We are a start-up that fits out remote-controlled carriers for training grounds and quarries. We have the payloads and the first users, and need an electric tracked chassis, driven by hand-held radio, to carry them.

1. We need 40 a year. The first go straight to users, who must be able to look after them in a field with hand tools and standard spares.
2. It carries 250 kg, with its centre of mass up to 300 mm above the top. Payloads bolt down with M10 screws. The top is at least 750 mm wide and 850 mm long, and bears a 100 kg person when unloaded.
3. It also takes a 25 mm square pole at the nose, clamped by hand, and an upright beacon foot with four M8 holes at 46 x 70 mm. Light kit must fasten along both sides.
4. Without payload it fits our trailer: 2,000 mm long, 1,250 mm wide, 850 mm high. It weighs no more than 350 kg.
5. Laden, it drives at 3 km/h or more on the level, turns on the spot on hard ground, and makes short climbs of 30 degrees and holds there.
6. Laden and on the level, it passes a 45 mm stone under any wheel while the other wheels stay down. It keeps 150 mm under the hull, and its mean ground pressure stays below 20 kPa.
7. It runs on 48 V, to suit our chargers, with 3 kW of rated drive power and two hours of level driving per charge.
8. It works in rain, mud and dust. The electrics meet IP54.
9. Loss of radio, or a stop button in reach from either side, cuts the drives and sets the brakes.
10. The maker is a laser, bending and welding shop with lathes. There will be no moulds or press dies. Its deburring tumbler takes pieces up to 300 mm; larger edges are done by hand.

**Design reasoning**

### What 650 kg asks of two tracks

I estimate the chassis at about 400 kg: hull 137, tracks 60, running gear 99, drives 61, battery 30, electrics and fasteners 16. That is over the limit, but the loads must follow it. With payload it is 650 kg, or 6.4 kN.

On 30 degrees the weight pulls back with 3.2 kN. Rolling drag, taken as 8 per cent, makes it 3.6 kN, or 1.8 kN per track. Turning on the spot at a friction of 0.7 takes 0.7 x 6.4 kN x 0.96 m / 4 = 1.07 kN m. Over 0.88 m between tracks that is 1.2 kN each, about 1.5 with drag.

Ground pressure sets the track. Contact is 960 mm long, so two 220 mm tracks give 15 kPa. A 150 mm track would give 22 and fail.

### A deck wider than the space between the tracks

A hull that sits only between the tracks could be about 780 mm wide at the trailer's limit, enough for the deck. It would leave the tracks open beside the payload and use all 1,250 mm. I let the hull overhang the tracks instead: a 634 mm tub, fenders folded out above the belts, and sloping flanks up to an 842 x 959 mm deck. The whole is 1,104 mm wide, over the idler axles.

Eight M10 bosses stand through the deck's side rails, 808 mm apart across the hull, so payload goes into the frame and not into the deck sheet. Six struts carry the rails down to the fenders.

### Motors that lie along the hull

Each motor is 1.5 kW at 1,500 rpm, 9.5 N m. With brake and encoder it is 260 mm long. Two in line across the 628 mm tub would leave 54 mm for each reducer; a tub at the trailer's limit leaves about 130, but makes the vehicle almost 150 mm wider. A size 75 worm box turns the motor along the hull. I pay with efficiency, about 80 per cent.

Through 20:1 this gives 9.5 x 20 x 0.8 = 150 N m rated, and 380 at the motor's 24 N m peak. The sprocket has 13 teeth at 60 mm pitch, a radius of 124 mm. The climb needs 1.8 kN x 0.124 m = 223 N m and the turn about 185: both are above rated and well below peak, so they are short-term work. At 75 rpm the speed is 75 x 0.78 m = 58 m/min, 3.5 km/h.

The sprocket overhangs two 6207 bearings that stand 50 mm apart, by 56 mm. A stone jammed in the track can load it with 6.6 kN, the force at the end of the tensioner's recoil. The outer bearing then sees 6.6 x 106 / 50 = 14 kN, just below its static rating of about 15. On the recoil's stop the load can rise further, so the bearing is to be tested with a stone in the track. The shaft is 42CrMo4. Its box seat, 28 mm, sees 88 MPa in torsion at peak before the keyway's notch. The sprocket is laser-cut from 450 HB wear plate.

### Letting one wheel climb a stone

With rigid wheels, a stone under one would lift others off the ground. An arm and shock for each of the twelve twin wheels would work, but needs twelve of everything. I use six trailing arms, each with a two-axle bogie, so only half of a 45 mm stone reaches the arm.

A laden shock carries 6.4 / 6 = 1.07 kN. At 45 N/mm it stands at 23 of its 50 mm, which leaves 27 for the 22.5 needed, since shock and bogie pivot move almost alike. The bogie tilts 13 degrees on that stone, while the arm stands about 10 degrees up. Against the arm that is 23 degrees nose up or 3 down, and the bogie's slot allows 26 and 6. If the hull rises too, a stone under the rear wheel asks for about 8 down; the slot then stops the bogie at 6 and pushes the arm up, so both wheels stay down.

Arms are 15 mm S355 with welded bosses, bronze bushes and C45 pins, greased from outside. Wheels are PA6, machined from bar, because moulds are excluded. They run in pairs on sealed bearings, either side of the track's guide horns. Their seats are bored 0.2 mm small in nylon that is already conditioned to moisture.

### Tension that is soft forward and stiff in reverse

The idler must follow the suspension, yet hold when the sprocket pulls the upper run in reverse. One spring can't do both. A soft spring, 27 mm compressed at 59 N/mm, gives 1.6 kN, so 800 N in each run. Behind it a die spring is caged at 38 x 117 = 4.4 kN. Reversing up the slope puts 2 x 1.8 = 3.6 kN on the idler, which the cage holds. Peak pull, 6.1 kN, moves it, and so will a stone; its stop comes at 18 mm.

I take about a third of the laden weight, 2.2 kN, as a side load on one idler against a kerb. Two webs close the fork to a box for it.

### A welded hull that still lines up

Skins and floor are 2 mm S235 and tub walls 3 mm, laser-cut and, where needed, bent. Two 50 x 3 mm cross tubes carry the side frames. The rear one, nearer the bogies' middle, takes up to 74 per cent of a side's 3.2 kN, 123 mm outside the wall: 290 N m on 8,340 mm³, 35 MPa standing.

Welding moves things, so the flanges on these tubes are drilled, tapped and reamed afterwards, from a jig centred in the drive's hole. A shim of 1 to 3 mm closes the gap at the drive housing. Most blanks under 300 mm are tumbled; the long panels are brushed by hand.

### Air through, water out, no moving leads

At rated power about 1.2 kW becomes heat. Two fans draw about 250 m³/h in at the nose and out at the tail, which warms the air by some 14 K. The hull is therefore vented and drained, not sealed, and the electrical units rely on their own seals and caps. A folded baffle turns spray from the vents down to the floor drains.

The 48 V, 60 Ah battery lies low between the cross tubes. Its fuse sits on the plus post; current then runs through isolator and contactor to a two-channel driver. Both stop buttons are in series with the contactor's coil, the brake relay and the driver's enable, so they work whatever the controller does. All leads stay within the hull, and none crosses a moving joint.

Tracks, shocks, die springs, worm boxes, motors, bearings and all electrics but the safety board are bought.

### Building it and keeping it running

The hull is welded and painted first. Drive cartridges go in from the sides; worm boxes and motors are lowered through the tail hatch. Side frames are built on the bench, hung on two dowels each and bolted on. The tracks go over with the idlers drawn back. Electrics, deck, battery and lids follow. In the field, a 24 mm spanner reaches the tension nuts through a window in the frame plate, and the battery lifts out under the front lid.

### Check against the brief

- **Volume and shop:** partly met. No made piece needs a mould or press die, but milling, broaching, shaft grinding, zinc plating, the tension springs and the safety board must go to outside shops; may the maker buy these in?
- **Field care:** partly met. Tensioning and greasing need only hand tools, and bearings are standard, but wheels and sprockets are our own spares; may we supply a set with each vehicle? A payload covers the lids and must come off before the battery does. The charge socket is at the tail.
- **Payload of 250 kg:** the suspension is sized for it. An eighth on one boss gives a deck rail 33 N m on 1,020 mm³, 33 MPa standing; slopes and jolts are to be tested. With the chassis's centre of mass taken at 350 mm, the combined one is at about 580 mm and shifts 335 mm on 30 degrees, inside the 400 mm to the front axle but past the 300 mm to the front bogies' pivots, where they bear. The lowest shocks are then at or near their buffers, and nose down the hull dips onto its idlers, by 35 mm in 330 or 6 degrees at most. They bear 630 mm ahead, and at 36 degrees the shift is 421 mm, so they catch it; a sudden stop has to be tried with a tethered load.
- **Top:** met, 842 x 959 mm for 750 x 850. Lids stand up to 28 mm above it, so payload feet must clear them.
- **Person on top:** to be tested. The ribs under both lids are solid 15 mm bars of S355. With 1,000 N over one rib of the front lid, 107.5 N m on 562 mm³ is 191 MPa. A tube of 15 x 1.5 mm in S235 would see 324 there and pass yield.
- **Pole, beacon, side kit:** partly met. On the deck a payload over the middle would cover the beacon, so its plate is welded to the front of the pole's socket, at the nose. The socket is 26 mm inside, with a star knob, and the plate has the foot's 46 x 70 mm holes. The four brackets a side have no load rating; it must be worked out from your kit's weight.
- **Trailer:** met, 1,816 x 1,104 x 721 mm in 2,000 x 1,250 x 850.
- **Mass of 350 kg:** missed, about 400. More than 50 kg must come out, from hull and running gear first, their strength be worked out again and the first vehicle be weighed.
- **Speed:** met, 3.5 km/h for 3.
- **Turn and climb:** the motors' peak of 380 N m covers the torque; how long they, the driver and the worm boxes bear it must be worked out from their ratings. Grip is to be tested. Holding needs 10 N m at each motor's brake, to be tested; the order names a brake of 20 N m.
- **45 mm stone:** met with a centred payload, with about 4 mm of shock travel left.
- **Clearance:** met, about 170 mm laden and standing, for 150. With all shocks on their buffers only 144 mm is left for a moment, but that takes 50 mm x 45 N/mm = 2.25 kN on each, twice the laden load and more than level ground gives at 3.5 km/h.
- **Ground pressure:** met, 15 kPa of 20.
- **48 V and 3 kW:** met, with two 1.5 kW motors. Do your chargers suit a 48 V LiFePO4 battery, at up to 20 A?
- **Two hours:** to be tested. Level drag suggests about 0.8 kW from 2.9 kWh.
- **IP54:** to be tested. Most units are sealed or rated for it, and the order names IP65 for motors, isolator, charge socket and voltmeter. The fuse holders, return diode and precharge resistor have no rating named. The first two rely on their covers and caps; the resistor has none, so its ends are closed with glue-lined shrink sleeve when it is wired. The hull itself lets water in above 175 mm. Running gear and vent mesh are to be tried in mud and dust.
- **Stops and radio loss:** to be tested on blocks. A button sits at each side of the tail's slope. Radio loss relies on the controller's program, which isn't part of this model. The aerial sits on the tail's slope and the hull shades it ahead, so range is shorter when the nose points at the operator, and must be measured that way.

### Open points

The model that follows doesn't have this change yet.

- **Holds up its release:** the mass.

design.py (build123d, millimetres) builds the pieces and their assembly, and ends with product, the parts list, where each made piece names the folder of its shop programs. Its other words: bodies: what moves as one, the first standing still; joins: how the copies of a body hold; joints: a tree, each at 0 in the pose drawn; stops: copies that meet at the end of a range; loops: pins that close a linkage; couples: gears, screws, belts and cables; followers: pushed along until they touch; rolls: how it runs on the floor; springs: their two ends; cables: drawn only; order: each copy with the way it comes from, and how far; show: about six seconds of the product at work; along: threaded on before the wire is fixed; carries: the load of its use; yearly: how many are made in a year; spec: the ratings, loads, sizes and flows of such a product; drives: what moves each axis; tools: tool points with their payload. Part 1 of 4:

FILE: design.py
"""Electric tracked UGV chassis: a welded, faceted hull on two sprung rubber tracks, each with its own motor and worm box."""

from collections import defaultdict
from math import acos, atan2, cos, degrees, dist, hypot, pi, radians, sin, sqrt, tan, tau

from build123d import *


# ---------------------------------------------------------------- Hull (the nose points to -y; sizes to the inside of the skin)
SKIN, TUB = 2, 3  # sheet of the shell and floor, and of the tub's walls; the inside bend radius is one thickness
EDGE_BREAK = 0.3  # on every cut edge of metal sheet and plate, which is drawn square
NOSE_Y, NOSE_Z, NOSE_HALF = -843, 518, 348
ROOF_Z, ROOF_HALF, ROOF_FRONT, ROOF_REAR = 631, 419, -490, 465
CREASE_X, CREASE_Z, CREASE_FRONT = 543, 557, -548
TAIL_Y, TAIL_Z, TAIL_HALF = 885, 500, 430
FENDER_Z, BAND_Z = 470, 415
TUB_HALF, FLOOR_Z, FLOOR_FRONT, LIP_Z = 317, 175, -685, 195
FLOOR_REAR = 815
SKIRT_SCREWS, SKIRT_SCREW_Z, FENDER_LIP_Z = range(-440, 641, 270), 495, 515
SKIRT_SLOTS, SKIRT_SLOT_Z = (-470, 170), 528
VENT_SLOT_W, VENT_SLOT_X = 18, 137
VENT_SLOTS = ((52, 236), (140, 172), (228, 236))  # down the plate, length
FRAME_TUBE, FRAME_WALL = 30, 2
BEAM_Y = (ROOF_FRONT + FRAME_TUBE / 2, 65, ROOF_REAR - FRAME_TUBE / 2)
STRUT_Y, STRUT_FOOT_X = (-440, 65, 425), 338
FLOOR_RAIL_X, FLOOR_RAIL_Y = 208, (-660, 560)
CROSS_TUBE, CROSS_WALL, CROSS_Y, CROSS_Z = 50, 3, (-375, 220), 280
CROSS_FLANGE, CROSS_FLANGE_T, CROSS_FLANGE_Z, CROSS_BOLTS = (110, 100), 10, 265, (80, 70)
DOWEL_D, DOWEL_L, WELD_VENT = 10, 20, 4
FAN, FAN_T, FAN_BORE, FAN_SCREWS, FAN_THREAD = 120, 38, 116, 105, 8  # 120 mm fan
FAN_X, FAN_UP, GRILLE_SLOT, GRILLE_ROWS = 105, 150, 7, range(-50, 51, 10)
BUMPER, BUMPER_HALF, TOW_EYE, TOW_EYE_D = (950, 405), 310, (918, 446), 24
SCRAPER, SCRAPER_X, SCRAPER_Y, SCRAPER_TEETH, SCRAPER_TOOTH = (150, 45), 400, 800, 10, 12

# ---------------------------------------------------------------- Deck, lids, hatches and fittings
DECK_Z, DECK_T, DECK_SCREW_X, WASHER_T = 640, 3, range(-375, 376, 150), 1.6
DECK_Y, DECK_SIDE_SCREWS = (ROOF_FRONT + ROOF_REAR) / 2, range(-310, 311, 155)  # these are painted over
PAYLOAD_Y, PAYLOAD_BOSS, PAYLOAD_BOSS_L, PAYLOAD_THREAD, PAYLOAD_Z = (-390, -80, 80, 390), 18, 40, 20, DECK_Z + 0.5  # M10, along each deck rail
GASKET, GASKET_GAP = 2.2, 1.5  # closed-cell EPDM, as skived and squeezed down to the rivet nuts' heads
RIVNUT_D, RIVNUT_HEAD, RIVNUT_THREAD, RIVNUT_L = 9, 13, (5, 16), 20  # M6, closed end
CLINCH = {4: (5.4, 8, 6.8, 11.2), 5: (6.4, 8.7, 6.8, 11.2), 6: (8.75, 11.1, 7.8, 14.3)}  # blind clinch nuts: hole, across, thread, length
CLINCH_SHANK, CLINCH_STUD_L = 1.4, 20
LID_HALF, LID_LAP, LID_FLANGE = 362, 25, 22
LIDS = {"Front": (-410, 30, 20), "Rear": (100, 410, 28)}  # front edge, rear edge, height over the deck
LID_RAIL_HALF, LID_RAIL_SCREWS, LID_RAIL_SCREW_H = 390, range(-320, 321, 80), 10
LID_FOOT_X, LID_TAIL_X, LID_SCREW_OFF = (-376, -120, 120, 376), (-300, 0, 300), 13
LID_RIB, LID_RIB_END = 15, 5
MOUNT_W, MOUNT_H, MOUNT_Z, MOUNT_HOLES = 62, 88, 604, (46, 70)
HATCH_HALF, HATCH_CORNER, HATCH_H = (272, 84), (62, 56), 20
HATCH_UP_NOSE, HATCH_UP_TAIL, HATCH_LAP = 202, 220, 38
TAIL_HATCH, TAIL_LAP, TAIL_SCREW_X, TAIL_SCREW_Y = (560, 396), 28, range(-210, 211, 140), (-120, 0, 120)
HATCH_STUDS, HATCH_SPACER_D = (340, 126), 12
STUDS, STUD_FLANGE, STUD_HOLE = {"Weld stud": 16, "Hatch stud": 30}, 7.5, 8  # M6
SOCKET, SOCKET_WALL, SOCKET_Y, SOCKET_TOP, KNOB_Z = 30, 2, -770, 721, 671
SOCKET_FOOT = 421  # it runs through the nose and stands on a stay
KNOB_D, KNOB_X, KNOB_STUD, WELD_NUT_H = 38, 34, 36, 6.5
BRACKET_Y, BRACKET_W, BRACKET_X, BRACKET_Z = range(-387, 388, 258), 112, 534, 618
BRACKET_FEET = (12, 124, 143)  # down the slope: upper edge, root of the leg, lower edge
BRACKET_SCREWS, BRACKET_SCREW_GAP, BRACKET_LIP = (20, 135.5), 88, 8
BRACKET_HOLE, BRACKET_HOLE_PITCH, BRACKET_SCALLOP = (22, 14), (33, 18), (64, 10)

# ---------------------------------------------------------------- Track and wheels (u: outward from a track's middle)
TRACK_X, TRACK_W, TRACK_PITCH = 440, 220, 60
BELT, LUG = 18, 20
DENT = 0.2  # of the road wheels in the rubber
CORD, HORN, CORE_BAR = 8, 20, 10  # depth of the cords; guide horns and core bars on the inside
LUG_SWEEP = ((15, 0, LUG), (48, 22, LUG), (80, 36, 17), (TRACK_W / 2, 44, 8))  # u, how far the lug trails there, and its height
ROAD_D, IDLER_D, ROLLER_D, WHEEL_W = 150, 280, 100, 42
WHEEL_Z = LUG + BELT + ROAD_D / 2
IDLER = (-646, 217)
SPROCKET, TEETH, SPROCKET_T = (707, 270), 13, 16
SPROCKET_R = TEETH * TRACK_PITCH / tau - CORD  # to the belt's inner face
BOGIE_Y, BOGIE_HALF = range(-315, 446, 380), 100  # neighbouring wheels stay 6 apart with one arm at bump and the next hanging
BOGIE_ROCK = (-26, 6)
ROLLER_Y = (-160, 330)
B6204, B6205, B6207 = (20, 47, 14, 28.6), (25, 52, 15, 33.6), (35, 72, 17, 47)  # bore, outside, width, over the inner ring
WHEEL_U, WHEEL_STACK, WHEEL_PRESS = 43, 40, 0.2  # first bearing; over both bearings; grip of the seats, which are bored in moisture-conditioned nylon
AXLE_COLLAR, AXLE_THREAD, AXLE_END, AXLE_WASHER = 26, 16, 26, 3
IDLER_THREAD, IDLER_END = 20, 29
CENTRE_DEPTH = 3.5  # 60 degree centre holes in axles and shafts
ROAD_RECESS = (31, 59, 16, 5, 4.5)  # hub radius, rim radius, depth, rib, corner radius
ROAD_RELIEF = (29, 5)  # radius and depth: toward the side frame, rim and ribs stand back from the hub to pass the cross flanges
IDLER_RECESS = (44, 110, 16, 7, 6.5)
RIBS = 6

# ---------------------------------------------------------------- Side frame, suspension and tensioner, behind the tracks
GAP, PLATE = 50, 6
PLATE_U = GAP / 2 + PLATE
FRAME_FRONT, FRAME_REAR, FRAME_LOW, FRAME_HIGH = -505, 545, 215, 316  # the horns pass 24 to 46 over the top edge, and the upper run sags 3
SHOCK_LOBE, ROLLER_LOBE = 14, 17  # of plate over their holes' centres
FRAME_SLOTS, FRAME_TIE = (-475, -445, -415, -85, -55, 375, 410, 445), (-480, 302)
FRAME_GRID_Y, FRAME_GRID, FRAME_GRID_PITCH = -2, (4, 4), 13
FRAME_EYES, FRAME_EYE_D = ((125, 255), (500, 255)), 36
ARM_PIVOT, ARM_KNEE, ARM_STUB, SHOCK_TOP = (-140, 85), (-72, 86), (0, 40), (44, 205)  # from the bogie's pivot
ARM_T, BOSS_D, BOSS_L = 15, 32, 43.6
PIN_D, PIN_PLAY, PIN_THREAD = 20, 0.1, 19  # half of the play is left once the bush is pressed in
GREASE_WAY = 3
BUSH_D, BUSH_PRESS, BUSH_L, BUSH_FLANGE = 24, 0.06, 18, 3
STUB_D, STUB_L, STUB_THREAD = 24, 41, 25
SLEEVE_STAND, SLEEVE_D, EYE_W, EYE_D, EYE_PLAY = 14, 16, 24, 26, 0.4
SHOCK_U = PLATE_U + SLEEVE_STAND + (EYE_W + EYE_PLAY) / 2
SHOCK_L, SHOCK_DROOP, SHOCK_BUMP = dist(ARM_STUB, SHOCK_TOP), 19, 31
SHOCK_COIL, SHOCK_WIRE, SHOCK_COILS, SHOCK_SEAT, SHOCK_CAP, SHOCK_TUBE = 45, 6.5, 7, 64, 21, 98  # 45 N/mm: it stands at 14 of its 50 mm empty, and at 23 laden
SLIDE_Z, SLIDE_H, SLIDE_PLAY, FORK_PLAY = 265, 40, 0.5, 1
SLIDE_OUT, SLIDE_IN = 20, 40  # out: 9 for full bump and 11 for a long or worn track; in, with the nuts run back, to fit it
GUIDE_Y, GUIDE_TAB, GUIDE_TABS, TAB_PLAY = (-495, -360), 24, 90, 0.4
FORK_BOSS, FORK_HEEL, BLOCK_T, BLOCK_H = 33, 5, 20, 30
FORK_WEB_L, FORK_WEB_T, FORK_DRAIN = 240, 3, 10  # the webs end short of the push block, so that the fork drains
FORK_REAR = GUIDE_Y[1] + SLIDE_OUT + BLOCK_T
FORK_GAP = GAP - FORK_PLAY - 2 * PLATE
SPRING_Y, SPRING_L, SPRING_FREE, SPRING_D, SPRING_WIRE, SPRING_COILS = -215, 80, 107, 48, 7, 6  # 59 N/mm: 800 N in the track, 760 laden, 540 at full bump
SEAT_GAP = 2  # in reverse the seat closes this on the recoil plunger, which frees only 4 mm of track
RECOIL_FREE, RECOIL_ROD, RECOIL_WIRE = 203, 25, 11  # die spring ISO 10243 for a 50 mm hole, heavy: 117 N/mm, to 30 per cent of its length
RECOIL, RECOIL_L = 18, 165
SEAT_T, ABUTMENT_T, ROD_L, THIN_NUT, ROD_PITCH = 4, 12, 160, 8, 2
PLUNGER_HEAD, PLUNGER_D, PLUNGER_END = 6, 20, 35
PLUNGER_Y = SPRING_Y + SPRING_L
ABUTMENT_Y = PLUNGER_Y + PLUNGER_HEAD + RECOIL_L

# ---------------------------------------------------------------- Drive
ADAPTER_T, DRIVE_FLANGE, DRIVE_FLANGE_T, DRIVE_PILOT, PILOT_L = 18, 140, 12, 80, 12
ORING, ORING_CORD, ORING_GROOVE, ORING_DEPTH = 128, 2, 2.7, 1.5  # outside the bolts; squeezed a quarter
BOX_PCD, BOX_BOLTS, BOX_THREAD, BOX_SPIGOT, BOX_W, BOX_CENTRES, BOX_INPUT, BOX_BORE = 115, 8, 14, 95, 112, 75, 120, 28  # size 75 worm box
RATIO = 20
HOUSING_X, SHIM_T = TUB_HALF, 2
HOUSING_L, HOUSING_D, HOUSING_PCD, HOUSING_FLOOR, HOUSING_THREAD = TRACK_X - PLATE_U - SHIM_T - HOUSING_X, 98, 85, 8, 16
COLLAR_L, COLLAR_D, CIRCLIP_T, CIRCLIP_GROOVE, SEAL_W = 33, 42, 2.5, 75, 10  # DIN 472 circlip 72; DIN 3760 seal 35 x 72 x 10
COLLAR_X = HOUSING_X + HOUSING_FLOOR + B6207[2]
CIRCLIP_X = COLLAR_X + COLLAR_L + B6207[2]
BOX_X = TUB_HALF - TUB - ADAPTER_T - BOX_W / 2
SHAFT_X, HUB_X, HUB_L, HUB_BORE, HUB_D, HUB_FLANGE, HUB_FLANGE_T, HUB_PCD = 184, 412, 54, 30, 50, 110, 12, 82
SHAFT_THREAD, CAP_D, CAP_T = 26, 44, 5
BOX_SEAT, BEARING_SEAT, HUB_SEAT = BOX_BORE - 0.02, B6207[0] + 0.01, HUB_BORE - 0.02  # ground: g6, k5, g6
KEY_W, KEY_H, KEYWAY = 8, 7, 4  # DIN 6885
KEYS = {"Box key": (BOX_X, 80, BOX_BORE), "Hub key": (HUB_X + 26, 45, HUB_BORE)}  # middle, length, shaft
MOTOR_SIZE, MOTOR_L, MOTOR_PCD, MOTOR_SPIGOT, MOTOR_SHAFT, BRAKE_L, ENCODER_L = 130, 180, 145, 110, 24, 50, 30  # 130 mm servo flange

# ---------------------------------------------------------------- Battery and electrics
RAIL_TOP = FLOOR_Z + SKIN + FRAME_TUBE
BATTERY, BATTERY_Y, STRAP_W, STRAP_GAP = (380, 300, 220), -155, 30, 180
STRAP_Y = [BATTERY_Y + way * STRAP_GAP / 2 for way in (-1, 1)]
BAFFLE_STUD_Y, BAFFLE_HALF, BAFFLE_TOP = -635, 290, 395
SHELF, SHELF_T, SHELF_Y, SHELF_STUDS = (690, 290), 6, 255, (668, 250)
SHELF_Z = FENDER_Z + TUB + SHELF_T
UNITS = {  # place on the shelf, and the M4 holes of its foot
    "Motor driver": ((0, 290), [(x, y) for x in (-88, 88) for y in (-50, 50)]),
    "Contactor": ((-190, 190), [(0, -36), (0, 36)]),
    "Return diode": ((-190, 280), [(-35, 0), (35, 0)]),
    "Control fuse": ((-238, 140), [(-19, 0), (19, 0)]),
    "Precharge fuse": ((-142, 140), [(-19, 0), (19, 0)]),
    "Precharge resistor": ((280, 165), [(-20, 12), (20, -12)]),
    "Converter": ((150, 160), [(0, -32), (0, 32)]),
    "Control box": ((215, 310), [(x, y) for x in (-97, 97) for y in (-40, 40)]),
}
FOOT_T = 4
CASE, CASE_H, CASE_WALL, CASE_FLOOR, CASE_POSTS, CASE_THREAD = (180, 120), 60, 4, 7, (166, 106), 10  # the control box
GLAND_H, GLAND_L, GLAND_THREAD = 45, 16, 6
BOARD, BOARD_T, BOARD_AT, BOARD_HOLES, STANDOFF_H = (120, 80), 1.6, (195, 310), (110, 70), 10
PLUG_X, PLUG_Y = range(-42, 43, 21), 33
PLUG_ROWS = {-1: ("driver", "coil", "feed", "supply", "precharge"), 1: ("left brake", "right brake", "left stop", "right stop", "receiver")}
BOARD_PLUGS = {name: (x, way * PLUG_Y) for way, row in PLUG_ROWS.items() for name, x in zip(row, PLUG_X)}
RECEIVER_AT = (280, 290)
GLANDS = {name: (BOARD_AT[0] + x, way) for way, row in PLUG_ROWS.items() for name, x in zip(row, PLUG_X) if name != "receiver"} | {"aerial": (RECEIVER_AT[0], 1)}
PANEL_Z, PANEL_HOLE = 456, 22.5  # 22 mm panel series
PANEL_X = {"Charge socket": 110, "Voltmeter": 180}
STOP_AT, AERIAL_AT = (370, 150), (340, 290)  # across, and up the tail's slope
ISOLATOR_X, ISOLATOR_HOLE, ISOLATOR_SCREWS = -120, 48, 52
RECEIVER, PANEL_DEPTH, PANEL_STUD = (28, 45, 16), 42, 16
BATTERY_POSTS, BATTERY_POST_H, BATTERY_PORT_H = {"plus": (-50, 125), "charge": (0, 125), "minus": (50, 125)}, 14, 8
DRIVER_OUTLETS = {"phase": (60, 20), "encoder": (34, 14)}  # x to each side, across
DRIVER_INLETS = {"plus": (-55, 18), "minus": (-20, 18), "signals": (50, 14)}  # x, across
DRIVER_MOUTH, CONVERTER_MOUTH, COIL_MOUTH, RESISTOR_END = (77, 24), (45, 18), (37, 16), (32, 10)  # from the unit's middle, and height
CONTACTOR_POST, DIODE_POST, CONTROL_POST, ISOLATOR_POST, POST_D = (15, 70), (15, 24), (10, 24), (12, 50), 18
FUSE_MOUTH, POST_THREAD = (-32, 20, 28), 12  # from the top of the battery's plus post
BRIDGE_Y, BRIDGE_W, CLIP_W, CLIP_WALL, CLIP_TAB = 480, 30, 12, 1.5, 2
CLIPS = {  # on the bridge: x, size, and the side of the screw
    "to isolator": (ISOLATOR_X + ISOLATOR_POST[0], 9, 1), "from isolator": (ISOLATOR_X - ISOLATOR_POST[0], 9, -1),
    "left motor": (-DRIVER_OUTLETS["phase"][0], 12, 1), "right motor": (DRIVER_OUTLETS["phase"][0], 12, -1),
    "charge": (PANEL_X["Charge socket"], 9, -1), "fans": (140, 9, 1), "right stop": (250, 9, 1), "left stop": (-250, 9, -1),
}
SHELF_CLIP_Y = 175  # for the lead from the battery's fuse
PHASE_MOUTH, BRAKE_MOUTH, ENCODER_MOUTH = (-96, 73), (-MOTOR_L - BRAKE_L / 2, 68), (-MOTOR_L - BRAKE_L - ENCODER_L / 2, 48)  # along the motor, and over its axis

SIDES = {"left": -1, "right": 1}  # as seen from the nose
UP, DOWN, AHEAD, BACK = (0, 0, 1), (0, 0, -1), (0, -1, 0), (0, 1, 0)


# ================================================================ Geometry that follows from the sizes
def slope(origin, toward):
    """The outer face of a skin that is level across the hull: x across, y along the slope, z outward."""
    run = Vector(0, toward[0] - origin[0], toward[1] - origin[1]).normalized()
    across = Vector(1 if run.Y > 0 else -1, 0, 0)
    return Plane((0, *origin), across, across.cross(run)).offset(SKIN)


NOSE_FACE = slope((NOSE_Y, NOSE_Z), (ROOF_FRONT, ROOF_Z))
TAIL_FACE = slope((TAIL_Y, TAIL_Z), (ROOF_REAR, ROOF_Z))
NOSE_RISE = (ROOF_Z - NOSE_Z) / (ROOF_FRONT - NOSE_Y)
SIDE_FALL = (ROOF_Z - CREASE_Z) / (CREASE_X - ROOF_HALF)
SIDE_FACE = Plane((ROOF_HALF, 0, ROOF_Z), (1, 0, -SIDE_FALL), (SIDE_FALL, 0, 1)).offset(SKIN)
CHEEK_RUN = (CREASE_FRONT - NOSE_Y) / (CREASE_X - NOSE_HALF)
SHOULDER_IN = (ROOF_Z - NOSE_Z + SIDE_FALL * (ROOF_HALF - NOSE_HALF)) / (NOSE_RISE * CHEEK_RUN + SIDE_FALL)
SHOULDER = (NOSE_HALF + SHOULDER_IN, NOSE_Y + SHOULDER_IN * CHEEK_RUN, NOSE_Z + SHOULDER_IN * CHEEK_RUN * NOSE_RISE)
CREASE_REAR = ROOF_REAR + (TAIL_Y - ROOF_REAR) * (ROOF_Z - CREASE_Z) / (ROOF_Z - TAIL_Z)
VENT_L = hypot(FLOOR_FRONT - NOSE_Y, BAND_Z - LIP_Z)
VENT_FACE = Plane((0, NOSE_Y, BAND_Z), (1, 0, 0), (0, BAND_Z - LIP_Z, FLOOR_FRONT - NOSE_Y))  # y down the plate, z inward
NOSE_HATCH_PLACE, TAIL_HATCH_PLACE = NOSE_FACE.location * Pos(0, HATCH_UP_NOSE), TAIL_FACE.location * Pos(0, HATCH_UP_TAIL)
AERIAL_PLACE = TAIL_FACE.location * Pos(-AERIAL_AT[0], AERIAL_AT[1])
STOP_PLACES = {name: TAIL_FACE.location * Pos(-side * STOP_AT[0], STOP_AT[1]) for name, side in SIDES.items()}
REAR_FACE = Plane((0, FLOOR_REAR, FLOOR_Z), (1, 0, 0), (0, FLOOR_Z - BAND_Z, TAIL_Y - FLOOR_REAR))  # y up the plate, z inward
FAN_PLACES = [REAR_FACE.location * Pos(side * FAN_X, FAN_UP) for side in SIDES.values()]
FRAME_TOP = DECK_Z - DECK_T - GASKET_GAP
DECK_RAIL_X = ROOF_HALF - FRAME_TUBE / 2
STRUT_RISE = FRAME_TOP - FRAME_TUBE - FENDER_Z - TUB
STRUT_LEAN, STRUT_L = degrees(atan2(DECK_RAIL_X - STRUT_FOOT_X, STRUT_RISE)), hypot(DECK_RAIL_X - STRUT_FOOT_X, STRUT_RISE)
CROSS_HALF = TRACK_X - PLATE_U - CROSS_FLANGE_T
ROAD_Y = [y + way * BOGIE_HALF for y in BOGIE_Y for way in (-1, 1)]
TRACK_WHEELS = [(*SPROCKET, SPROCKET_R), (*IDLER, IDLER_D / 2), *((y, WHEEL_Z, ROAD_D / 2 - DENT) for y in (ROAD_Y[0], ROAD_Y[-1]))]


def wrap(circles):
    """The arcs (centre, radius, from, to) of a taut band round circles that are listed anticlockwise."""
    normals = [atan2(b[1] - a[1], b[0] - a[0]) - acos((a[2] - b[2]) / dist(a[:2], b[:2])) for a, b in zip(circles, circles[1:] + circles[:1])]
    return [(c[:2], c[2], a, a + (b - a) % tau) for c, a, b in zip(circles, normals[-1:] + normals, normals)]


def polar(centre, radius, angle):
    return centre[0] + radius * cos(angle), centre[1] + radius * sin(angle)


def wrapped(circles, grow=0):
    """The face inside that band."""
    arcs, edges = wrap(circles), []
    for (c, r, a, b), (c2, r2, _, _) in zip(arcs, arcs[1:] + arcs[:1]):
        edges.append(Edge.make_three_point_arc(*(polar(c, r + grow, t) for t in (a, (a + b) / 2, b))))
        edges.append(Edge.make_line(polar(c, r + grow, b), polar(c2, r2 + grow, b)))
    return Face(Wire(edges))


TRACK_ARCS = wrap(TRACK_WHEELS)
TRACK_RUNS = [dist(polar(c, r, b), polar(c2, r2, b)) for (c, r, _, b), (c2, r2, _, _) in zip(TRACK_ARCS, TRACK_ARCS[1:] + TRACK_ARCS[:1])]
TRACK_L = sum(TRACK_RUNS) + sum((r + CORD) * (b - a) for _, r, a, b in TRACK_ARCS)
LINKS = round(TRACK_L / TRACK_PITCH)


def on_track(s):
    """The belt's inner face at s along its cords, from where it meets the sprocket: x across, y along, z outward."""
    s %= TRACK_L
    for (c, r, a, b), run in zip(TRACK_ARCS, TRACK_RUNS):
        arc = (r + CORD) * (b - a)
        if s <= arc + run + 1e-6:
            t, past = min(a + s / (r + CORD), b), max(s - arc, 0)
            return Plane((0, *polar(polar(c, r, t), past, t + pi / 2)), (-1, 0, 0), (0, cos(t), sin(t)))
        s -= arc + run


def under_belt(y, depth):
    """The height of a point that lies depth below the upper run."""
    c, r, _, t = TRACK_ARCS[0]
    return c[1] + (r - depth - (y - c[0]) * cos(t)) / sin(t)


ROLLERS = [(y, under_belt(y, ROLLER_D / 2)) for y in ROLLER_Y]


def from_bogie(y, point):
    return y + point[0], WHEEL_Z + point[1]


def arm_swing(stroke):
    """The arm's angle at which its shock is longer by stroke."""
    arm, reach = dist(ARM_PIVOT, ARM_STUB), dist(ARM_PIVOT, SHOCK_TOP)
    opening = lambda length: degrees(acos((arm**2 + reach**2 - length**2) / (2 * arm * reach)))
    return round(opening(SHOCK_L) - opening(SHOCK_L + stroke), 2)


def square(size):
    """The corners of a pattern of four holes."""
    w, h = size if isinstance(size, tuple) else (size, size)
    return [(x * w / 2, y * h / 2) for x in (-1, 1) for y in (-1, 1)]


def bolt_circle(pcd, count, start=0):
    return [polar((0, 0), pcd / 2, radians(start) + k * tau / count) for k in range(count)]


def octagon(inset=0):
    x, y = HATCH_HALF[0] - inset, HATCH_HALF[1] - inset
    cx, cy = HATCH_CORNER[0] - inset / 2, HATCH_CORNER[1] - inset / 2
    half = [(x - cx, -y), (x, cy - y), (x, y - cy), (x - cx, y)]
    return half + [(-a, -b) for a, b in half]


def both_sides(half):
    return half + [(-x, y, z) for x, y, z in reversed(half)]


# ================================================================ Features that many pieces share
def fold(panels, metal, t, relief=0):
    """Folded sheet of thickness t. Each panel lists its corners on one face of the sheet, and after the first
    begins with the edge on which it is bent from an earlier one; metal is the side of the first panel that the sheet lies on."""
    faces = [Face(Wire.make_polygon(p)) for p in panels]
    normals, bends = [faces[0].normal_at() * (1 if faces[0].normal_at().dot(Vector(metal)) > 0 else -1)], []
    for k in range(1, len(panels)):
        a, b = Vector(panels[k][0]), Vector(panels[k][1])
        in_plane = lambda j, p: abs((p - Vector(panels[j][0])).dot(normals[j])) < 1e-4
        j = next(j for j in reversed(range(k)) if in_plane(j, a) and in_plane(j, b) and not in_plane(j, faces[k].center()))
        along = (b - a).normalized()
        into = [(v - along * v.dot(along)).normalized() for v in (faces[j].center() - a, faces[k].center() - a)]
        angle = 180 - into[0].get_angle(into[1])
        lever = 2 * t if into[1].dot(normals[j]) > 0 else -t
        back = abs(lever) * tan(radians(angle / 2))
        for i, way in zip((j, k), into):
            faces[i] = faces[i].split(Plane(a + way * back, z_dir=way), Keep.TOP)
        axis = Axis(a + into[0] * back + normals[j] * lever, into[1].cross(into[0]))
        normals.append(normals[j].rotate(Axis((0, 0, 0), axis.direction), angle))
        bends.append((j, k, a, along, into, back, axis, angle))
    solids = [Solid.extrude(face, normal * t) for face, normal in zip(faces, normals)]
    for j, k, a, along, into, back, axis, angle in bends:
        ends = [[(Vector(v) - a).dot(along) for v in faces[i].vertices() if abs((Vector(v) - a).dot(way) - back) < 1e-4] for i, way in zip((j, k), into)]
        p, q = (a + into[0] * back + along * s for s in (max(min(ends[0]) + relief, min(ends[1])), min(max(ends[0]) - relief, max(ends[1]))))
        solids.append(Solid.revolve(Face(Wire.make_polygon([p, q, q + normals[j] * t, p + normals[j] * t])), angle, axis))
    add(solids)


def strip(section, half):
    """Panels of even width across x, through a section of (y, z)."""
    return [[(-half, *a), (half, *a), (half, *b), (-half, *b)] for a, b in zip(section, section[1:])]


def trough(section, half):
    """Panels of even length along y, through a section of (x, z)."""
    return [[(a[0], -half, a[1]), (a[0], half, a[1]), (b[0], half, b[1]), (b[0], -half, b[1])] for a, b in zip(section, section[1:])]


def rims(outline, top, bottom, gap):
    """Panels that hang from each edge of a level outline, with open corners."""
    out = []
    for a, b in zip(outline, outline[1:] + outline[:1]):
        step = (Vector(b) - Vector(a)).normalized() * gap
        p, q = Vector(a) + step, Vector(b) - step
        out.append([(p.X, p.Y, top), (q.X, q.Y, top), (q.X, q.Y, bottom), (p.X, p.Y, bottom)])
    return out


def holes(plane, points, d, depth, both=True):
    """Round holes at points of a plane: depth to each side of it, or only into the metal below it."""
    with BuildSketch(plane) as sketch:
        with Locations(*points):
            Circle(d / 2)
    extrude(sketch.sketch, amount=depth if both else -depth, both=both, mode=Mode.SUBTRACT)


def turned(profile, mode=Mode.ADD):
    """A body of revolution about z, from corners (radius, z)."""
    with BuildSketch(Plane.XZ) as sketch:
        Polygon(*profile, align=None)
    revolve(sketch.sketch, Axis.Z, mode=mode)


def ring(outside, bore, low, high, edge=0.0):
    """The profile of a ring whose edges are all chamfered."""
    r, b = outside / 2, bore / 2
    if not edge:
        return [(b, low), (r, low), (r, high), (b, high)]
    return [(b, low + edge), (b + edge, low), (r - edge, low), (r, low + edge), (r, high - edge), (r - edge, high), (b + edge, high), (b, high - edge)]


def rod(d, low, high, at=(0, 0), plane=Plane.XY, mode=Mode.ADD):
    """A round feature from low to high along a plane's normal."""
    with BuildSketch(plane.offset(low)) as sketch:
        with Locations(at):
            Circle(d / 2)
    extrude(sketch.sketch, amount=high - low, mode=mode)


def block(size, low, high, at=(0, 0), corner=0, plane=Plane.XY, mode=Mode.ADD):
    """A rectangular feature from low to high along a plane's normal."""
    with BuildSketch(plane.offset(low)) as sketch:
        with Locations(at):
            RectangleRounded(*size, corner) if corner else Rectangle(*size)
    extrude(sketch.sketch, amount=high - low, mode=mode)


def box_tube(size, wall, plane, low, high):
    """Cold-formed square tube."""
    block((size, size), low, high, corner=wall + 1, plane=plane)
    block((size - 2 * wall, size - 2 * wall), low, high, corner=1, plane=plane, mode=Mode.SUBTRACT)


def hexagon(flats, low, high, mode=Mode.ADD):
    with BuildSketch(Plane.XY.offset(low)) as sketch:
        RegularPolygon(flats / 2, 6, major_radius=False)
    extrude(sketch.sketch, amount=high - low, mode=mode)


ALONG_Y = Plane((0, 0, 0), (1, 0, 0), BACK)


# ================================================================ Hull
def hatch_opening(face):
    with BuildSketch(Plane(face)) as opening:
        Polygon(*octagon(HATCH_LAP), align=None)
        fillet(opening.vertices(), 10)
    extrude(opening.sketch, amount=2 * SKIN, both=True, mode=Mode.SUBTRACT)
    holes(Plane(face), square(HATCH_STUDS), STUD_HOLE, 2 * SKIN)


def band(y, half, top):
    """The upright strip at nose or tail, which steps in over the tracks."""
    right = [(half, y, top), (half, y, FENDER_Z), (TUB_HALF, y, FENDER_Z), (TUB_HALF, y, BAND_Z)]
    return [(-half, y, top), *both_sides(right)[:-1]]


def make_nose():
    with BuildPart() as nose:
        glacis = both_sides([(NOSE_HALF, NOSE_Y, NOSE_Z), SHOULDER, (ROOF_HALF, ROOF_FRONT, ROOF_Z)])
        fold([glacis, band(NOSE_Y, NOSE_HALF, NOSE_Z)], UP, SKIN)
        hatch_opening(NOSE_HATCH_PLACE)
        slant, skew = hypot(1, NOSE_RISE), SKIN * NOSE_RISE
        block((SOCKET + 0.4, SOCKET * slant + skew + 0.4), -SKIN, 0, (0, (SOCKET_Y - NOSE_FACE.origin.Y) * slant - skew / 2), FRAME_WALL, NOSE_FACE, Mode.SUBTRACT)
    return nose.part


TAIL_SCREWS = [p for way in (-1, 1) for p in [(x, way * (TAIL_HATCH[1] - TAIL_LAP) / 2) for x in TAIL_SCREW_X] + [(way * (TAIL_HATCH[0] - TAIL_LAP) / 2, y) for y in TAIL_SCREW_Y]]
TAIL_OPENING = tuple(size - 2 * TAIL_LAP for size in TAIL_HATCH)  # worm boxes and motors lift straight out through it


def make_tail():
    with BuildPart() as tail:
        back = both_sides([(TAIL_HALF, TAIL_Y, TAIL_Z), (CREASE_X, CREASE_REAR, CREASE_Z), (ROOF_HALF, ROOF_REAR, ROOF_Z)])
        fold([back, band(TAIL_Y, TAIL_HALF, TAIL_Z)], UP, SKIN)
        block(TAIL_OPENING, -SKIN, 0, corner=15, plane=Plane(TAIL_HATCH_PLACE), mode=Mode.SUBTRACT)
        holes(Plane(TAIL_HATCH_PLACE), TAIL_SCREWS, RIVNUT_D, SKIN)
        panel = Plane.XZ.offset(-TAIL_Y)
        holes(panel, [(x, PANEL_Z) for x in PANEL_X.values()], PANEL_HOLE, SKIN)
        holes(panel, [(ISOLATOR_X, PANEL_Z)], ISOLATOR_HOLE, SKIN)
        holes(panel, [(ISOLATOR_X + x, PANEL_Z + z) for x, z in square(ISOLATOR_SCREWS)], CLINCH[4][0], SKIN)
        for place in (AERIAL_PLACE, *STOP_PLACES.values()):
            holes(Plane(place), [(0, 0)], PANEL_HOLE, 2 * SKIN)
    return tail.part


def bracket_screws(y):
    return [(s, y + way * BRACKET_SCREW_GAP / 2) for s in BRACKET_SCREWS for way in (-1, 1)]


def make_right_side_panel():
    with BuildPart() as panel:
        front, rear = (CREASE_X, CREASE_FRONT, CREASE_Z), (CREASE_X, CREASE_REAR, CREASE_Z)
        flank = [(ROOF_HALF, ROOF_FRONT, ROOF_Z), SHOULDER, front, rear, (ROOF_HALF, ROOF_REAR, ROOF_Z)]
        fold([flank, [front, rear, (*rear[:2], FENDER_Z), (*front[:2], FENDER_Z)]], UP, SKIN)
        holes(SIDE_FACE, [p for y in BRACKET_Y for p in bracket_screws(y)], CLINCH[5][0], SKIN, both=False)
        holes(Plane.YZ.offset(CREASE_X), [(y, SKIRT_SCREW_Z) for y in SKIRT_SCREWS], 7, SKIN)
        with BuildSketch(Plane.YZ.offset(CREASE_X)):
            with Locations(*[(y, SKIRT_SLOT_Z) for y in SKIRT_SLOTS]):
                SlotOverall(80, 8)
        extrude(amount=SKIN, mode=Mode.SUBTRACT)
    return panel.part


def make_left_side_panel():
    right = make_right_side_panel()
    with BuildPart() as panel:
        mirror(right, Plane.YZ)
    return panel.part


FRONT_CHEEK = ((NOSE_HALF, NOSE_Y), (CREASE_X, CREASE_FRONT))
REAR_CHEEK = ((CREASE_X, CREASE_REAR), (TAIL_HALF, TAIL_Y))


def cheek(run, tops):
    """An upright corner facet over the run between two corners of the hull's plan."""
    with BuildPart() as facet:
        with BuildSketch():
            Polygon((0, 0), (dist(*run), 0), *[(dist(run[0], p[:2]), p[2] - FENDER_Z) for p in tops], align=None)
        extrude(amount=SKIN / 2, both=True)
    return facet.part


def make_front_cheek():
    return cheek(FRONT_CHEEK, [(*FRONT_CHEEK[1], CREASE_Z), SHOULDER, (*FRONT_CHEEK[0], NOSE_Z)])


def make_rear_cheek():
    return cheek(REAR_CHEEK, [(*REAR_CHEEK[1], TAIL_Z), (*REAR_CHEEK[0], CREASE_Z)])


SHELF_STUD_AT = [(x, SHELF_Y + y) for x, y in square(SHELF_STUDS)]
BRIDGE_STUD_AT = [(side * SHELF_STUDS[0] / 2, BRIDGE_Y) for side in SIDES.values()]


def fender_studs(side):
    return [p for p in SHELF_STUD_AT + BRIDGE_STUD_AT if side * p[0] > 0]


def make_right_tub_side():
    with BuildPart() as side:
        outline = [(NOSE_Y, FENDER_Z), (NOSE_Y, BAND_Z), (FLOOR_FRONT, LIP_Z), (FLOOR_FRONT, FLOOR_Z), (FLOOR_REAR, FLOOR_Z), (TAIL_Y, BAND_Z), (TAIL_Y, FENDER_Z)]
        fender = [(TUB_HALF, TAIL_Y), (TUB_HALF, NOSE_Y), *FRONT_CHEEK, *REAR_CHEEK]
        ends = (CREASE_FRONT + 20, CREASE_REAR - 20)
        lip = [(CREASE_X, ends[0], FENDER_Z), (CREASE_X, ends[1], FENDER_Z), (CREASE_X, ends[1], FENDER_LIP_Z), (CREASE_X, ends[0], FENDER_LIP_Z)]
        fold([[(TUB_HALF, *p) for p in outline], [(*p, FENDER_Z) for p in fender], lip], (-1, 0, 0), TUB)
        wall = Plane.YZ.offset(TUB_HALF)
        for y in CROSS_Y:
            block((CROSS_TUBE + 0.3, CROSS_TUBE + 0.3), -TUB, 0, (y, CROSS_Z), CROSS_WALL + 1, wall, Mode.SUBTRACT)
        holes(wall, [SPROCKET], DRIVE_PILOT + 0.5, TUB)
        holes(wall, [(SPROCKET[0] + y, SPROCKET[1] + z) for y, z in bolt_circle(BOX_PCD, BOX_BOLTS)], 9, TUB)
        holes(Plane.YZ.offset(CREASE_X), [(y, SKIRT_SCREW_Z) for y in SKIRT_SCREWS], CLINCH[6][0], TUB)
        holes(Plane.XY.offset(FENDER_Z), fender_studs(1), 6, TUB)
    return side.part


def make_left_tub_side():
    right = make_right_tub_side()
    with BuildPart() as side:
        mirror(right, Plane.YZ)
    return side.part


def make_floor():
    with BuildPart() as floor:
        fold(strip([(FLOOR_FRONT, LIP_Z), (FLOOR_FRONT, FLOOR_Z), (FLOOR_REAR, FLOOR_Z), (TAIL_Y, BAND_Z)], TUB_HALF - TUB), BACK, SKIN)
        holes(Plane.XY.offset(FLOOR_Z), [(x, y) for x in (-260, 0, 260) for y in (FLOOR_FRONT + 25, FLOOR_REAR - 15)], 8, SKIN)  # drains
        for place in FAN_PLACES:  # the fans' grilles
            with BuildSketch(Plane(place)):
                for y in GRILLE_ROWS:
                    with Locations((0, y)):
                        SlotOverall(round(2 * sqrt((FAN_BORE / 2) ** 2 - y**2)), GRILLE_SLOT)
            extrude(amount=SKIN, mode=Mode.SUBTRACT)
            holes(Plane(place), square(FAN_SCREWS), 4.5, SKIN)
    return floor.part


def make_vent_plate():
    with BuildPart() as plate:
        with BuildSketch():
            Rectangle(2 * (TUB_HALF - TUB), VENT_L, align=(Align.CENTER, Align.MIN))
            for down, length in VENT_SLOTS:
                with Locations((-VENT_SLOT_X, down), (VENT_SLOT_X, down)):
                    SlotOverall(length, VENT_SLOT_W, mode=Mode.SUBTRACT)
        extrude(amount=TUB)
    return plate.part


def make_cross_tube():
    with BuildPart() as tube:
        box_tube(CROSS_TUBE, CROSS_WALL, Plane.YZ, -CROSS_HALF, CROSS_HALF)
        holes(Plane.XY.offset(-CROSS_TUBE / 2), [(0, 0)], WELD_VENT, CROSS_WALL)
    return tube.part


def make_cross_flange():  # the two of a side are welded on against one flat jig plate, and drilled afterwards
    with BuildPart() as flange:
        block(CROSS_FLANGE, 0, CROSS_FLANGE_T, corner=12)
        holes(Plane.XY, square(CROSS_BOLTS), 10, CROSS_FLANGE_T)
        holes(Plane.XY, [(0, 0)], DOWEL_D, CROSS_FLANGE_T)
    return flange.part


def make_floor_rail():
    with BuildPart() as rail:
        box_tube(FRAME_TUBE, FRAME_WALL, ALONG_Y, *FLOOR_RAIL_Y)
    return rail.part


def mitred_tube(half, screws, bosses=()):
    """A side of the deck frame, along x with its outer face toward -y; the mitres leave no tube end open."""
    with BuildPart() as tube:
        box_tube(FRAME_TUBE, FRAME_WALL, Plane.YZ, -half - 1, half + 1)
        for side in SIDES.values():
            split(bisect_by=Plane((side * (half - FRAME_TUBE / 2), 0, 0), z_dir=(side, 1, 0)), keep=Keep.BOTTOM)
        holes(Plane.XY.offset(FRAME_TUBE / 2), [(x, 0) for x in screws], RIVNUT_D, FRAME_WALL)
        for x in bosses:
            holes(Plane.XY, [(x, 0)], PAYLOAD_BOSS, FRAME_TUBE)
    return tube.part


def make_deck_rail():
    return mitred_tube((ROOF_REAR - ROOF_FRONT) / 2, DECK_SIDE_SCREWS, PAYLOAD_Y)


def make_payload_boss():  # stands through both walls of a deck rail, and is welded underneath
    r = (PAYLOAD_BOSS - 0.2) / 2
    with BuildPart() as boss:
        turned([(0, -PAYLOAD_BOSS_L), (r - 1, -PAYLOAD_BOSS_L), (r, 1 - PAYLOAD_BOSS_L), (r, -0.4), (r - 0.4, 0), (0, 0)])
        rod(10, -PAYLOAD_THREAD, 0, mode=Mode.SUBTRACT)
    return boss.part


def make_end_beam():
    return mitred_tube(ROOF_HALF, DECK_SCREW_X)


def make_deck_beam():
    with BuildPart() as beam:
        box_tube(FRAME_TUBE, FRAME_WALL, Plane.YZ, FRAME_TUBE - ROOF_HALF, ROOF_HALF - FRAME_TUBE)
        holes(Plane.XY.offset(FRAME_TUBE / 2), [(x, 0) for x in DECK_SCREW_X], RIVNUT_D, FRAME_WALL)
    return beam.part


def make_deck_strut():
    with BuildPart() as strut:
        box_tube(FRAME_TUBE, FRAME_WALL, Plane.XY, -FRAME_TUBE, STRUT_L + FRAME_TUBE)
        level = (-sin(radians(STRUT_LEAN)), 0, cos(radians(STRUT_LEAN)))
        split(bisect_by=Plane((0, 0, 0), z_dir=level), keep=Keep.TOP)
        split(bisect_by=Plane((0, 0, STRUT_L), z_dir=level), keep=Keep.BOTTOM)
        holes(Plane.XZ.offset(FRAME_TUBE / 2), [(0, STRUT_L / 2)], WELD_VENT, FRAME_WALL)
    return strut.part


def make_mast_socket():  # takes a 25 mm pole
    with BuildPart() as socket:
        box_tube(SOCKET, SOCKET_WALL, Plane.XY, 0, SOCKET_TOP - SOCKET_FOOT)
        holes(Plane.YZ.offset(SOCKET / 2), [(0, KNOB_Z - SOCKET_FOOT)], 9, SOCKET_WALL)
    return socket.part


def make_socket_stay():  # ties the socket's foot to the nose band, and drains it
    with BuildPart() as stay:
        with BuildSketch():
            Polygon((-70, NOSE_Y - SOCKET_Y), (70, NOSE_Y - SOCKET_Y), (22, 22), (-22, 22), align=None)
            fillet(vertices().group_by(Axis.Y)[-1], 4)
            Circle(4, mode=Mode.SUBTRACT)
        extrude(amount=-TUB)
    return stay.part


def make_bumper_lug():  # in line with the tub's wall; also a towing eye
    root, (y, z), half = TAIL_Y + SKIN, BUMPER, FRAME_TUBE / 2 + 6
    with BuildPart() as lug:
        with BuildSketch(Plane.YZ):
            Polygon((root, BAND_Z + 4), (y - half, z - half), (y + half, z - half), (y + half, z + half), (TOW_EYE[0], FENDER_Z + 10), (root, FENDER_Z + 10), align=None)
            fillet(vertices().filter_by(lambda v: v.X > root), 8)
        extrude(amount=PLATE / 2, both=True)
        holes(Plane.YZ, [TOW_EYE], TOW_EYE_D, PLATE)
    return lug.part


def make_bumper_bar():  # stands 44 behind the isolator's handle
    with BuildPart() as bar:
        box_tube(FRAME_TUBE, FRAME_WALL, Plane.YZ, -BUMPER_HALF, BUMPER_HALF)
        holes(Plane.XY.offset(-FRAME_TUBE / 2), [(0, 0)], WELD_VENT, FRAME_WALL)
    return bar.part


def make_mud_scraper():  # the toothed strip under each fender's rear end
    half, pitch = SCRAPER[0] / 2, SCRAPER[0] / SCRAPER_TEETH
    root, tip = SCRAPER_TOOTH - SCRAPER[1], -SCRAPER[1]
    teeth = [(k * pitch - half + x, z) for k in range(SCRAPER_TEETH) for x, z in ((1.5, root), (pitch / 2 - 1.5, tip), (pitch / 2 + 1.5, tip), (pitch - 1.5, root))]
    with BuildPart() as scraper:
        with BuildSketch(Plane.XZ):
            Polygon((-half, root), *teeth, (half, root), (half, 0), (-half, 0), align=None)
        extrude(amount=TUB / 2, both=True)
    return scraper.part


# ================================================================ Covers and outside fittings
DECK_CROSS_SCREWS = [(x, y) for y in BEAM_Y for x in DECK_SCREW_X]
DECK_EDGE_SCREWS = [(side * DECK_RAIL_X, DECK_Y + y) for side in SIDES.values() for y in DECK_SIDE_SCREWS]
PAYLOAD_AT = [(side * DECK_RAIL_X, DECK_Y + y) for side in SIDES.values() for y in PAYLOAD_Y]


def lid_screws(name):
    """Where a lid is screwed to the deck: through its rail, and through its rear flange."""
    front, rear, _ = LIDS[name]
    return [(x, front - LID_SCREW_OFF) for x in LID_FOOT_X], [(x, rear + LID_SCREW_OFF) for x in LID_TAIL_X]


def lid_opening(name, t):
    front, rear, _ = LIDS[name]
    block((2 * (LID_HALF - LID_LAP), rear - front - 2 * LID_LAP), 0, t, (0, (front + rear) / 2), 15, mode=Mode.SUBTRACT)


def make_deck():
    with BuildPart() as deck:
        block((2 * (ROOF_HALF + SKIN), ROOF_REAR - ROOF_FRONT + 2 * SKIN), 0, DECK_T, (0, DECK_Y), 3)
        holes(Plane.XY, DECK_CROSS_SCREWS + DECK_EDGE_SCREWS, 7, DECK_T)
        holes(Plane.XY, PAYLOAD_AT, PAYLOAD_BOSS + 2, DECK_T)
        for name in LIDS:
            lid_opening(name, DECK_T)
            holes(Plane.XY, [p for row in lid_screws(name) for p in row], RIVNUT_D, DECK_T)
    return deck.part


def make_deck_gasket():
    with BuildPart() as gasket:
        block((2 * ROOF_HALF, ROOF_REAR - ROOF_FRONT), 0, GASKET, (0, DECK_Y), 3)
        for a, b in zip(BEAM_Y, BEAM_Y[1:]):
            block((2 * (ROOF_HALF - FRAME_TUBE), b - a - FRAME_TUBE), 0, GASKET, (0, (a + b) / 2), 3, mode=Mode.SUBTRACT)
        holes(Plane.XY, DECK_CROSS_SCREWS + DECK_EDGE_SCREWS, RIVNUT_HEAD + 0.5, GASKET)
        holes(Plane.XY, PAYLOAD_AT, PAYLOAD_BOSS - 0.2, GASKET)
    return gasket.part


def lid(name):  # the four corners are welded shut after folding
    front, rear, top = LIDS[name]
    with BuildPart() as tray:
        outline = [(-LID_HALF, front), (LID_HALF, front), (LID_HALF, rear), (-LID_HALF, rear)]
        flange = strip([(rear, GASKET_GAP), (rear + LID_FLANGE, GASKET_GAP)], LID_HALF - 8)[0]
        walls = rims(outline, top, GASKET_GAP, SKIN + 0.3)
        walls[2] = [(x, y, z if z == top else z + SKIN) for x, y, z in walls[2]]
        fold([[(*p, top) for p in outline], *walls, [(x, y, z + SKIN) for x, y, z in flange]], DOWN, SKIN, relief=1)
        holes(Plane.XZ.offset(-front), [(x, LID_RAIL_SCREW_H) for x in LID_RAIL_SCREWS], CLINCH[4][0], SKIN)
        holes(Plane.XY.offset(GASKET_GAP), lid_screws(name)[1], 7, SKIN)
    return tray.part


def make_front_lid():
    return lid("Front")


def make_rear_lid():
    return lid("Rear")


def lid_rib(name):  # two are welded under each lid, so that it bears a person
    front, rear, _ = LIDS[name]
    with BuildPart() as rib:
        block((LID_RIB, LID_RIB), front + LID_RIB_END, rear - LID_RIB_END, plane=ALONG_Y)
    return rib.part


def make_front_lid_rib():
    return lid_rib("Front")


def make_rear_lid_rib():
    return lid_rib("Rear")

def lid_rail(name):
    """The angle that holds a lid's front edge to the deck."""
    front, _, top = LIDS[name]
    with BuildPart() as rail:
        leaf = strip([(front - LID_FLANGE, GASKET_GAP), (front, GASKET_GAP)], LID_RAIL_HALF)
        fold(leaf + strip([(front, GASKET_GAP), (front, top - SKIN)], LID_HALF), UP, SKIN)
        holes(Plane.XZ.offset(-front), [(x, LID_RAIL_SCREW_H) for x in LID_RAIL_SCREWS], 4.5, SKIN)
        holes(Plane.XY.offset(GASKET_GAP), lid_screws(name)[0], 7, SKIN)
    return rail.part


def make_front_lid_rail():
    return lid_rail("Front")


def make_rear_lid_rail():
    return lid_rail("Rear")


def lid_gasket(name):
    front, rear, _ = LIDS[name]
    with BuildPart() as gasket:
        end = rear + LID_FLANGE + 2
        block((2 * LID_HALF + 2, end - front), 0, GASKET, (0, (front + end) / 2), 2)
        lid_opening(name, GASKET)
        holes(Plane.XY, lid_screws(name)[1], RIVNUT_HEAD + 0.5, GASKET)
    return gasket.part


def make_front_lid_gasket():
    return lid_gasket("Front")


def make_rear_lid_gasket():
    return lid_gasket("Rear")


def make_mounting_plate():  # for the beacon; welded to the mast socket between its rows of holes, so that the nuts clear the beads
    with BuildPart() as plate:
        block((MOUNT_W, MOUNT_H), 0, TUB, corner=3)
        holes(Plane.XY, square(MOUNT_HOLES), 9, TUB)
    return plate.part


def make_hatch():  # the open corners are closed from inside with seam sealer
    with BuildPart() as hatch:
        fold([[(*p, HATCH_H) for p in octagon()], *rims(octagon(), HATCH_H, GASKET_GAP, 2.8)], DOWN, SKIN)
    return hatch.part


def make_hatch_gasket():
    with BuildPart() as gasket:
        with BuildSketch():
            Polygon(*octagon(-0.5), align=None)
            Polygon(*octagon(HATCH_LAP), align=None, mode=Mode.SUBTRACT)
            fillet(vertices(), 4)
        extrude(amount=GASKET)
        holes(Plane.XY, square(HATCH_STUDS), HATCH_SPACER_D + 0.5, GASKET)
    return gasket.part


def tail_cover(t):
    with BuildSketch() as outline:
        Rectangle(*TAIL_HATCH)
        chamfer(outline.vertices(), TAIL_LAP)
        fillet(outline.vertices(), 4)
    extrude(outline.sketch, amount=t)


def make_tail_hatch():  # screwed on from outside, over the drives and the tail's terminals
    with BuildPart() as hatch:
        tail_cover(DECK_T)
        holes(Plane.XY, TAIL_SCREWS, 7, DECK_T)
    return hatch.part


def make_tail_gasket():
    with BuildPart() as gasket:
        tail_cover(GASKET)
        block(TAIL_OPENING, 0, GASKET, corner=15, mode=Mode.SUBTRACT)
        holes(Plane.XY, TAIL_SCREWS, RIVNUT_HEAD + 0.5, GASKET)
    return gasket.part


def make_side_bracket():
    down_slope = lambda s: (lambda p: (p.X, p.Z))(SIDE_FACE.from_local_coords((s, 0)))
    knee = down_slope((SIDE_FACE.origin.Z - BRACKET_Z) / -SIDE_FACE.x_dir.Z)
    section = [down_slope(BRACKET_FEET[0]), knee, (BRACKET_X, BRACKET_Z), down_slope(BRACKET_FEET[1]), down_slope(BRACKET_FEET[2])]
    half = BRACKET_W / 2 - SKIN

    def lip(y, end, short, shorter):
        """A stiffening lip from the bracket's corner toward the end of its top or leg; it is mitred at the corner and stops short of the hull."""
        corner, far = Vector(BRACKET_X, y, BRACKET_Z), Vector(end[0], y, end[1])
        along = (far - corner).normalized()
        inward = along.cross(Vector(BACK if end == knee else AHEAD)) * BRACKET_LIP
        return [corner + along * 5, far - along * short, far - along * shorter + inward, corner + along * 15 + inward]

    lips = [lip(way * half, *run) for run in ((knee, 10, 22), (section[3], 8, 11)) for way in (-1, 1)]
    with BuildPart() as bracket:
        fold(trough(section, half) + lips, UP, SKIN)
        holes(SIDE_FACE, bracket_screws(0), 5.5, SKIN)
        with BuildSketch(Plane(((knee[0] + BRACKET_X) / 2, 0, BRACKET_Z))):
            with Locations((-18, -40), (18, -40), (0, -20), (-18, 0), (18, 0), (0, 20), (-18, 40), (18, 40)):
                SlotOverall(28, 12)
        extrude(amount=SKIN, mode=Mode.SUBTRACT)
        top, foot = Vector(BRACKET_X, 0, BRACKET_Z), Vector(section[3][0], 0, section[3][1])
        with BuildSketch(Plane((top + foot) / 2, BACK, Vector(BACK).cross(top - foot))):
            with GridLocations(*BRACKET_HOLE_PITCH, 3, 2):
                SlotOverall(*BRACKET_HOLE)
        extrude(amount=SKIN, mode=Mode.SUBTRACT)
        with BuildSketch(SIDE_FACE) as scallops:  # they leave an ear round each screw
            with Locations((BRACKET_FEET[0], 0), (BRACKET_FEET[2], 0)):
                Rectangle(*BRACKET_SCALLOP, rotation=90)
            chamfer(scallops.vertices(), 4)
        extrude(amount=SKIN, mode=Mode.SUBTRACT)
    return bracket.part


def make_baffle():  # turns spray from the vents down to the drains
    foot = FLOOR_RAIL_Y[0]
    lean = (FLOOR_FRONT - NOSE_Y) / (BAND_Z - LIP_Z)
    with BuildPart() as baffle:
        fold(strip([(BAFFLE_STUD_Y + 15, RAIL_TOP), (foot, RAIL_TOP), (foot - lean * (BAFFLE_TOP - RAIL_TOP), BAFFLE_TOP)], BAFFLE_HALF), UP, SKIN)
        holes(Plane.XY.offset(RAIL_TOP), [(side * FLOOR_RAIL_X, BAFFLE_STUD_Y) for side in SIDES.values()], STUD_HOLE, SKIN)
    return baffle.part


# ================================================================ Side frame and suspension (x = 0 is a plate's middle)
def frame_pins():
    return [from_bogie(y, p) for y in BOGIE_Y for p in (ARM_PIVOT, SHOCK_TOP)] + [FRAME_TIE]


CROSS_BOLT_AT = [(y + dy, CROSS_FLANGE_Z + dz) for y in CROSS_Y for dy, dz in square(CROSS_BOLTS)]
GUIDE_Z = [SLIDE_Z + way * (SLIDE_H + SLIDE_PLAY + PLATE) / 2 for way in (-1, 1)]
GUIDE_MID = sum(GUIDE_Y) / 2


def frame_plate(inner):
    crests = [(y, z + SHOCK_LOBE) for y, z in (from_bogie(y, SHOCK_TOP) for y in BOGIE_Y)] + [(y, z + ROLLER_LOBE) for y, z in ROLLERS]
    top = [(y + dy, z) for y, high in sorted(crests, reverse=True) for dy, z in ((38, FRAME_HIGH), (13, high), (-13, high), (-38, FRAME_HIGH))]
    lobes = [(y + dy, z) for y, low in (from_bogie(y, ARM_PIVOT) for y in BOGIE_Y) for dy, z in ((-60, FRAME_LOW), (-18, low - 24), (18, low - 24), (60, FRAME_LOW))]
    with BuildPart() as plate:
        with BuildSketch(Plane.YZ):
            Polygon((FRAME_REAR, FRAME_HIGH), *top, (FRAME_FRONT, FRAME_HIGH), (FRAME_FRONT, FRAME_LOW + 18), *lobes[1:], (FRAME_REAR, FRAME_LOW), align=None)
            fillet(vertices(), 12)
            if inner:  # reaches back to the drive housing
                add(wrapped([(*SPROCKET, HOUSING_D / 2 + 5), (FRAME_REAR - 20, SLIDE_Z, HOUSING_D / 2 + 5)]))
                with Locations(SPROCKET):
                    Circle(HUB_D / 2 + 5, mode=Mode.SUBTRACT)
                    with Locations(*bolt_circle(HOUSING_PCD, 4, 45)):
                        Circle(3.3, mode=Mode.SUBTRACT)
                with Locations((CROSS_Y[0], CROSS_FLANGE_Z)):  # it hangs on the flanges' dowels, by a slot and a hole
                    SlotOverall(DOWEL_D + 4, DOWEL_D + 0.3, mode=Mode.SUBTRACT)
                with Locations((CROSS_Y[1], CROSS_FLANGE_Z)):
                    Circle((DOWEL_D + 0.3) / 2, mode=Mode.SUBTRACT)
            with Locations(*[(y, SLIDE_Z) for y in FRAME_SLOTS]):
                SlotOverall(38, 12, rotation=-45, mode=Mode.SUBTRACT)
            with Locations(*FRAME_EYES):
                Circle(FRAME_EYE_D / 2, mode=Mode.SUBTRACT)
            with Locations((FRAME_GRID_Y, SLIDE_Z)):
                with GridLocations(FRAME_GRID_PITCH, FRAME_GRID_PITCH, *FRAME_GRID):
                    Circle(PLATE / 2, mode=Mode.SUBTRACT)
            with Locations((SPRING_Y + 20, SLIDE_Z)):  # window on the tension spring; a 24 mm spanner reaches its nuts
                RectangleRounded(140, 52, 10, mode=Mode.SUBTRACT)
            with Locations(*[(GUIDE_MID + way * GUIDE_TABS / 2, z) for way in (-1, 1) for z in GUIDE_Z]):
                Rectangle(GUIDE_TAB + TAB_PLAY, PLATE + TAB_PLAY, mode=Mode.SUBTRACT)
            with Locations((ABUTMENT_Y + (ABUTMENT_T - TAB_PLAY) / 2, SLIDE_Z)):  # the spring holds it against the rear edge
                Rectangle(ABUTMENT_T + TAB_PLAY, GUIDE_TAB + TAB_PLAY, mode=Mode.SUBTRACT)
        extrude(amount=PLATE / 2, both=True)
        holes(Plane.YZ, frame_pins(), 10.5, PLATE)
        holes(Plane.YZ, ROLLERS, B6204[0] + 0.3, PLATE)
        holes(Plane.YZ, CROSS_BOLT_AT, 11 if inner else 18, PLATE)  # the bolts go in through the outer plate
    return plate.part


def make_inner_plate():
    return frame_plate(True)


def make_outer_plate():
    return frame_plate(False)


def make_swing_arm():
    with BuildPart() as arm:
        with BuildSketch(Plane.YZ):
            lobes = [(*ARM_PIVOT, 26), (*ARM_KNEE, 21), (*ARM_STUB, 22), (0, 0, 26)]  # cranked over the leading axle
            for link in zip(lobes, lobes[1:]):
                add(wrapped(list(link)))
            for throat in ((-78, 64, 0), (-21, 30, 0)):
                fillet(vertices().sort_by_distance(throat)[0], 12)
        extrude(amount=ARM_T / 2, both=True)
        holes(Plane.YZ, [ARM_PIVOT, (0, 0)], BOSS_D + 0.3, ARM_T)
        holes(Plane.YZ, [ARM_STUB], STUB_D + 0.3, ARM_T)
    return arm.part
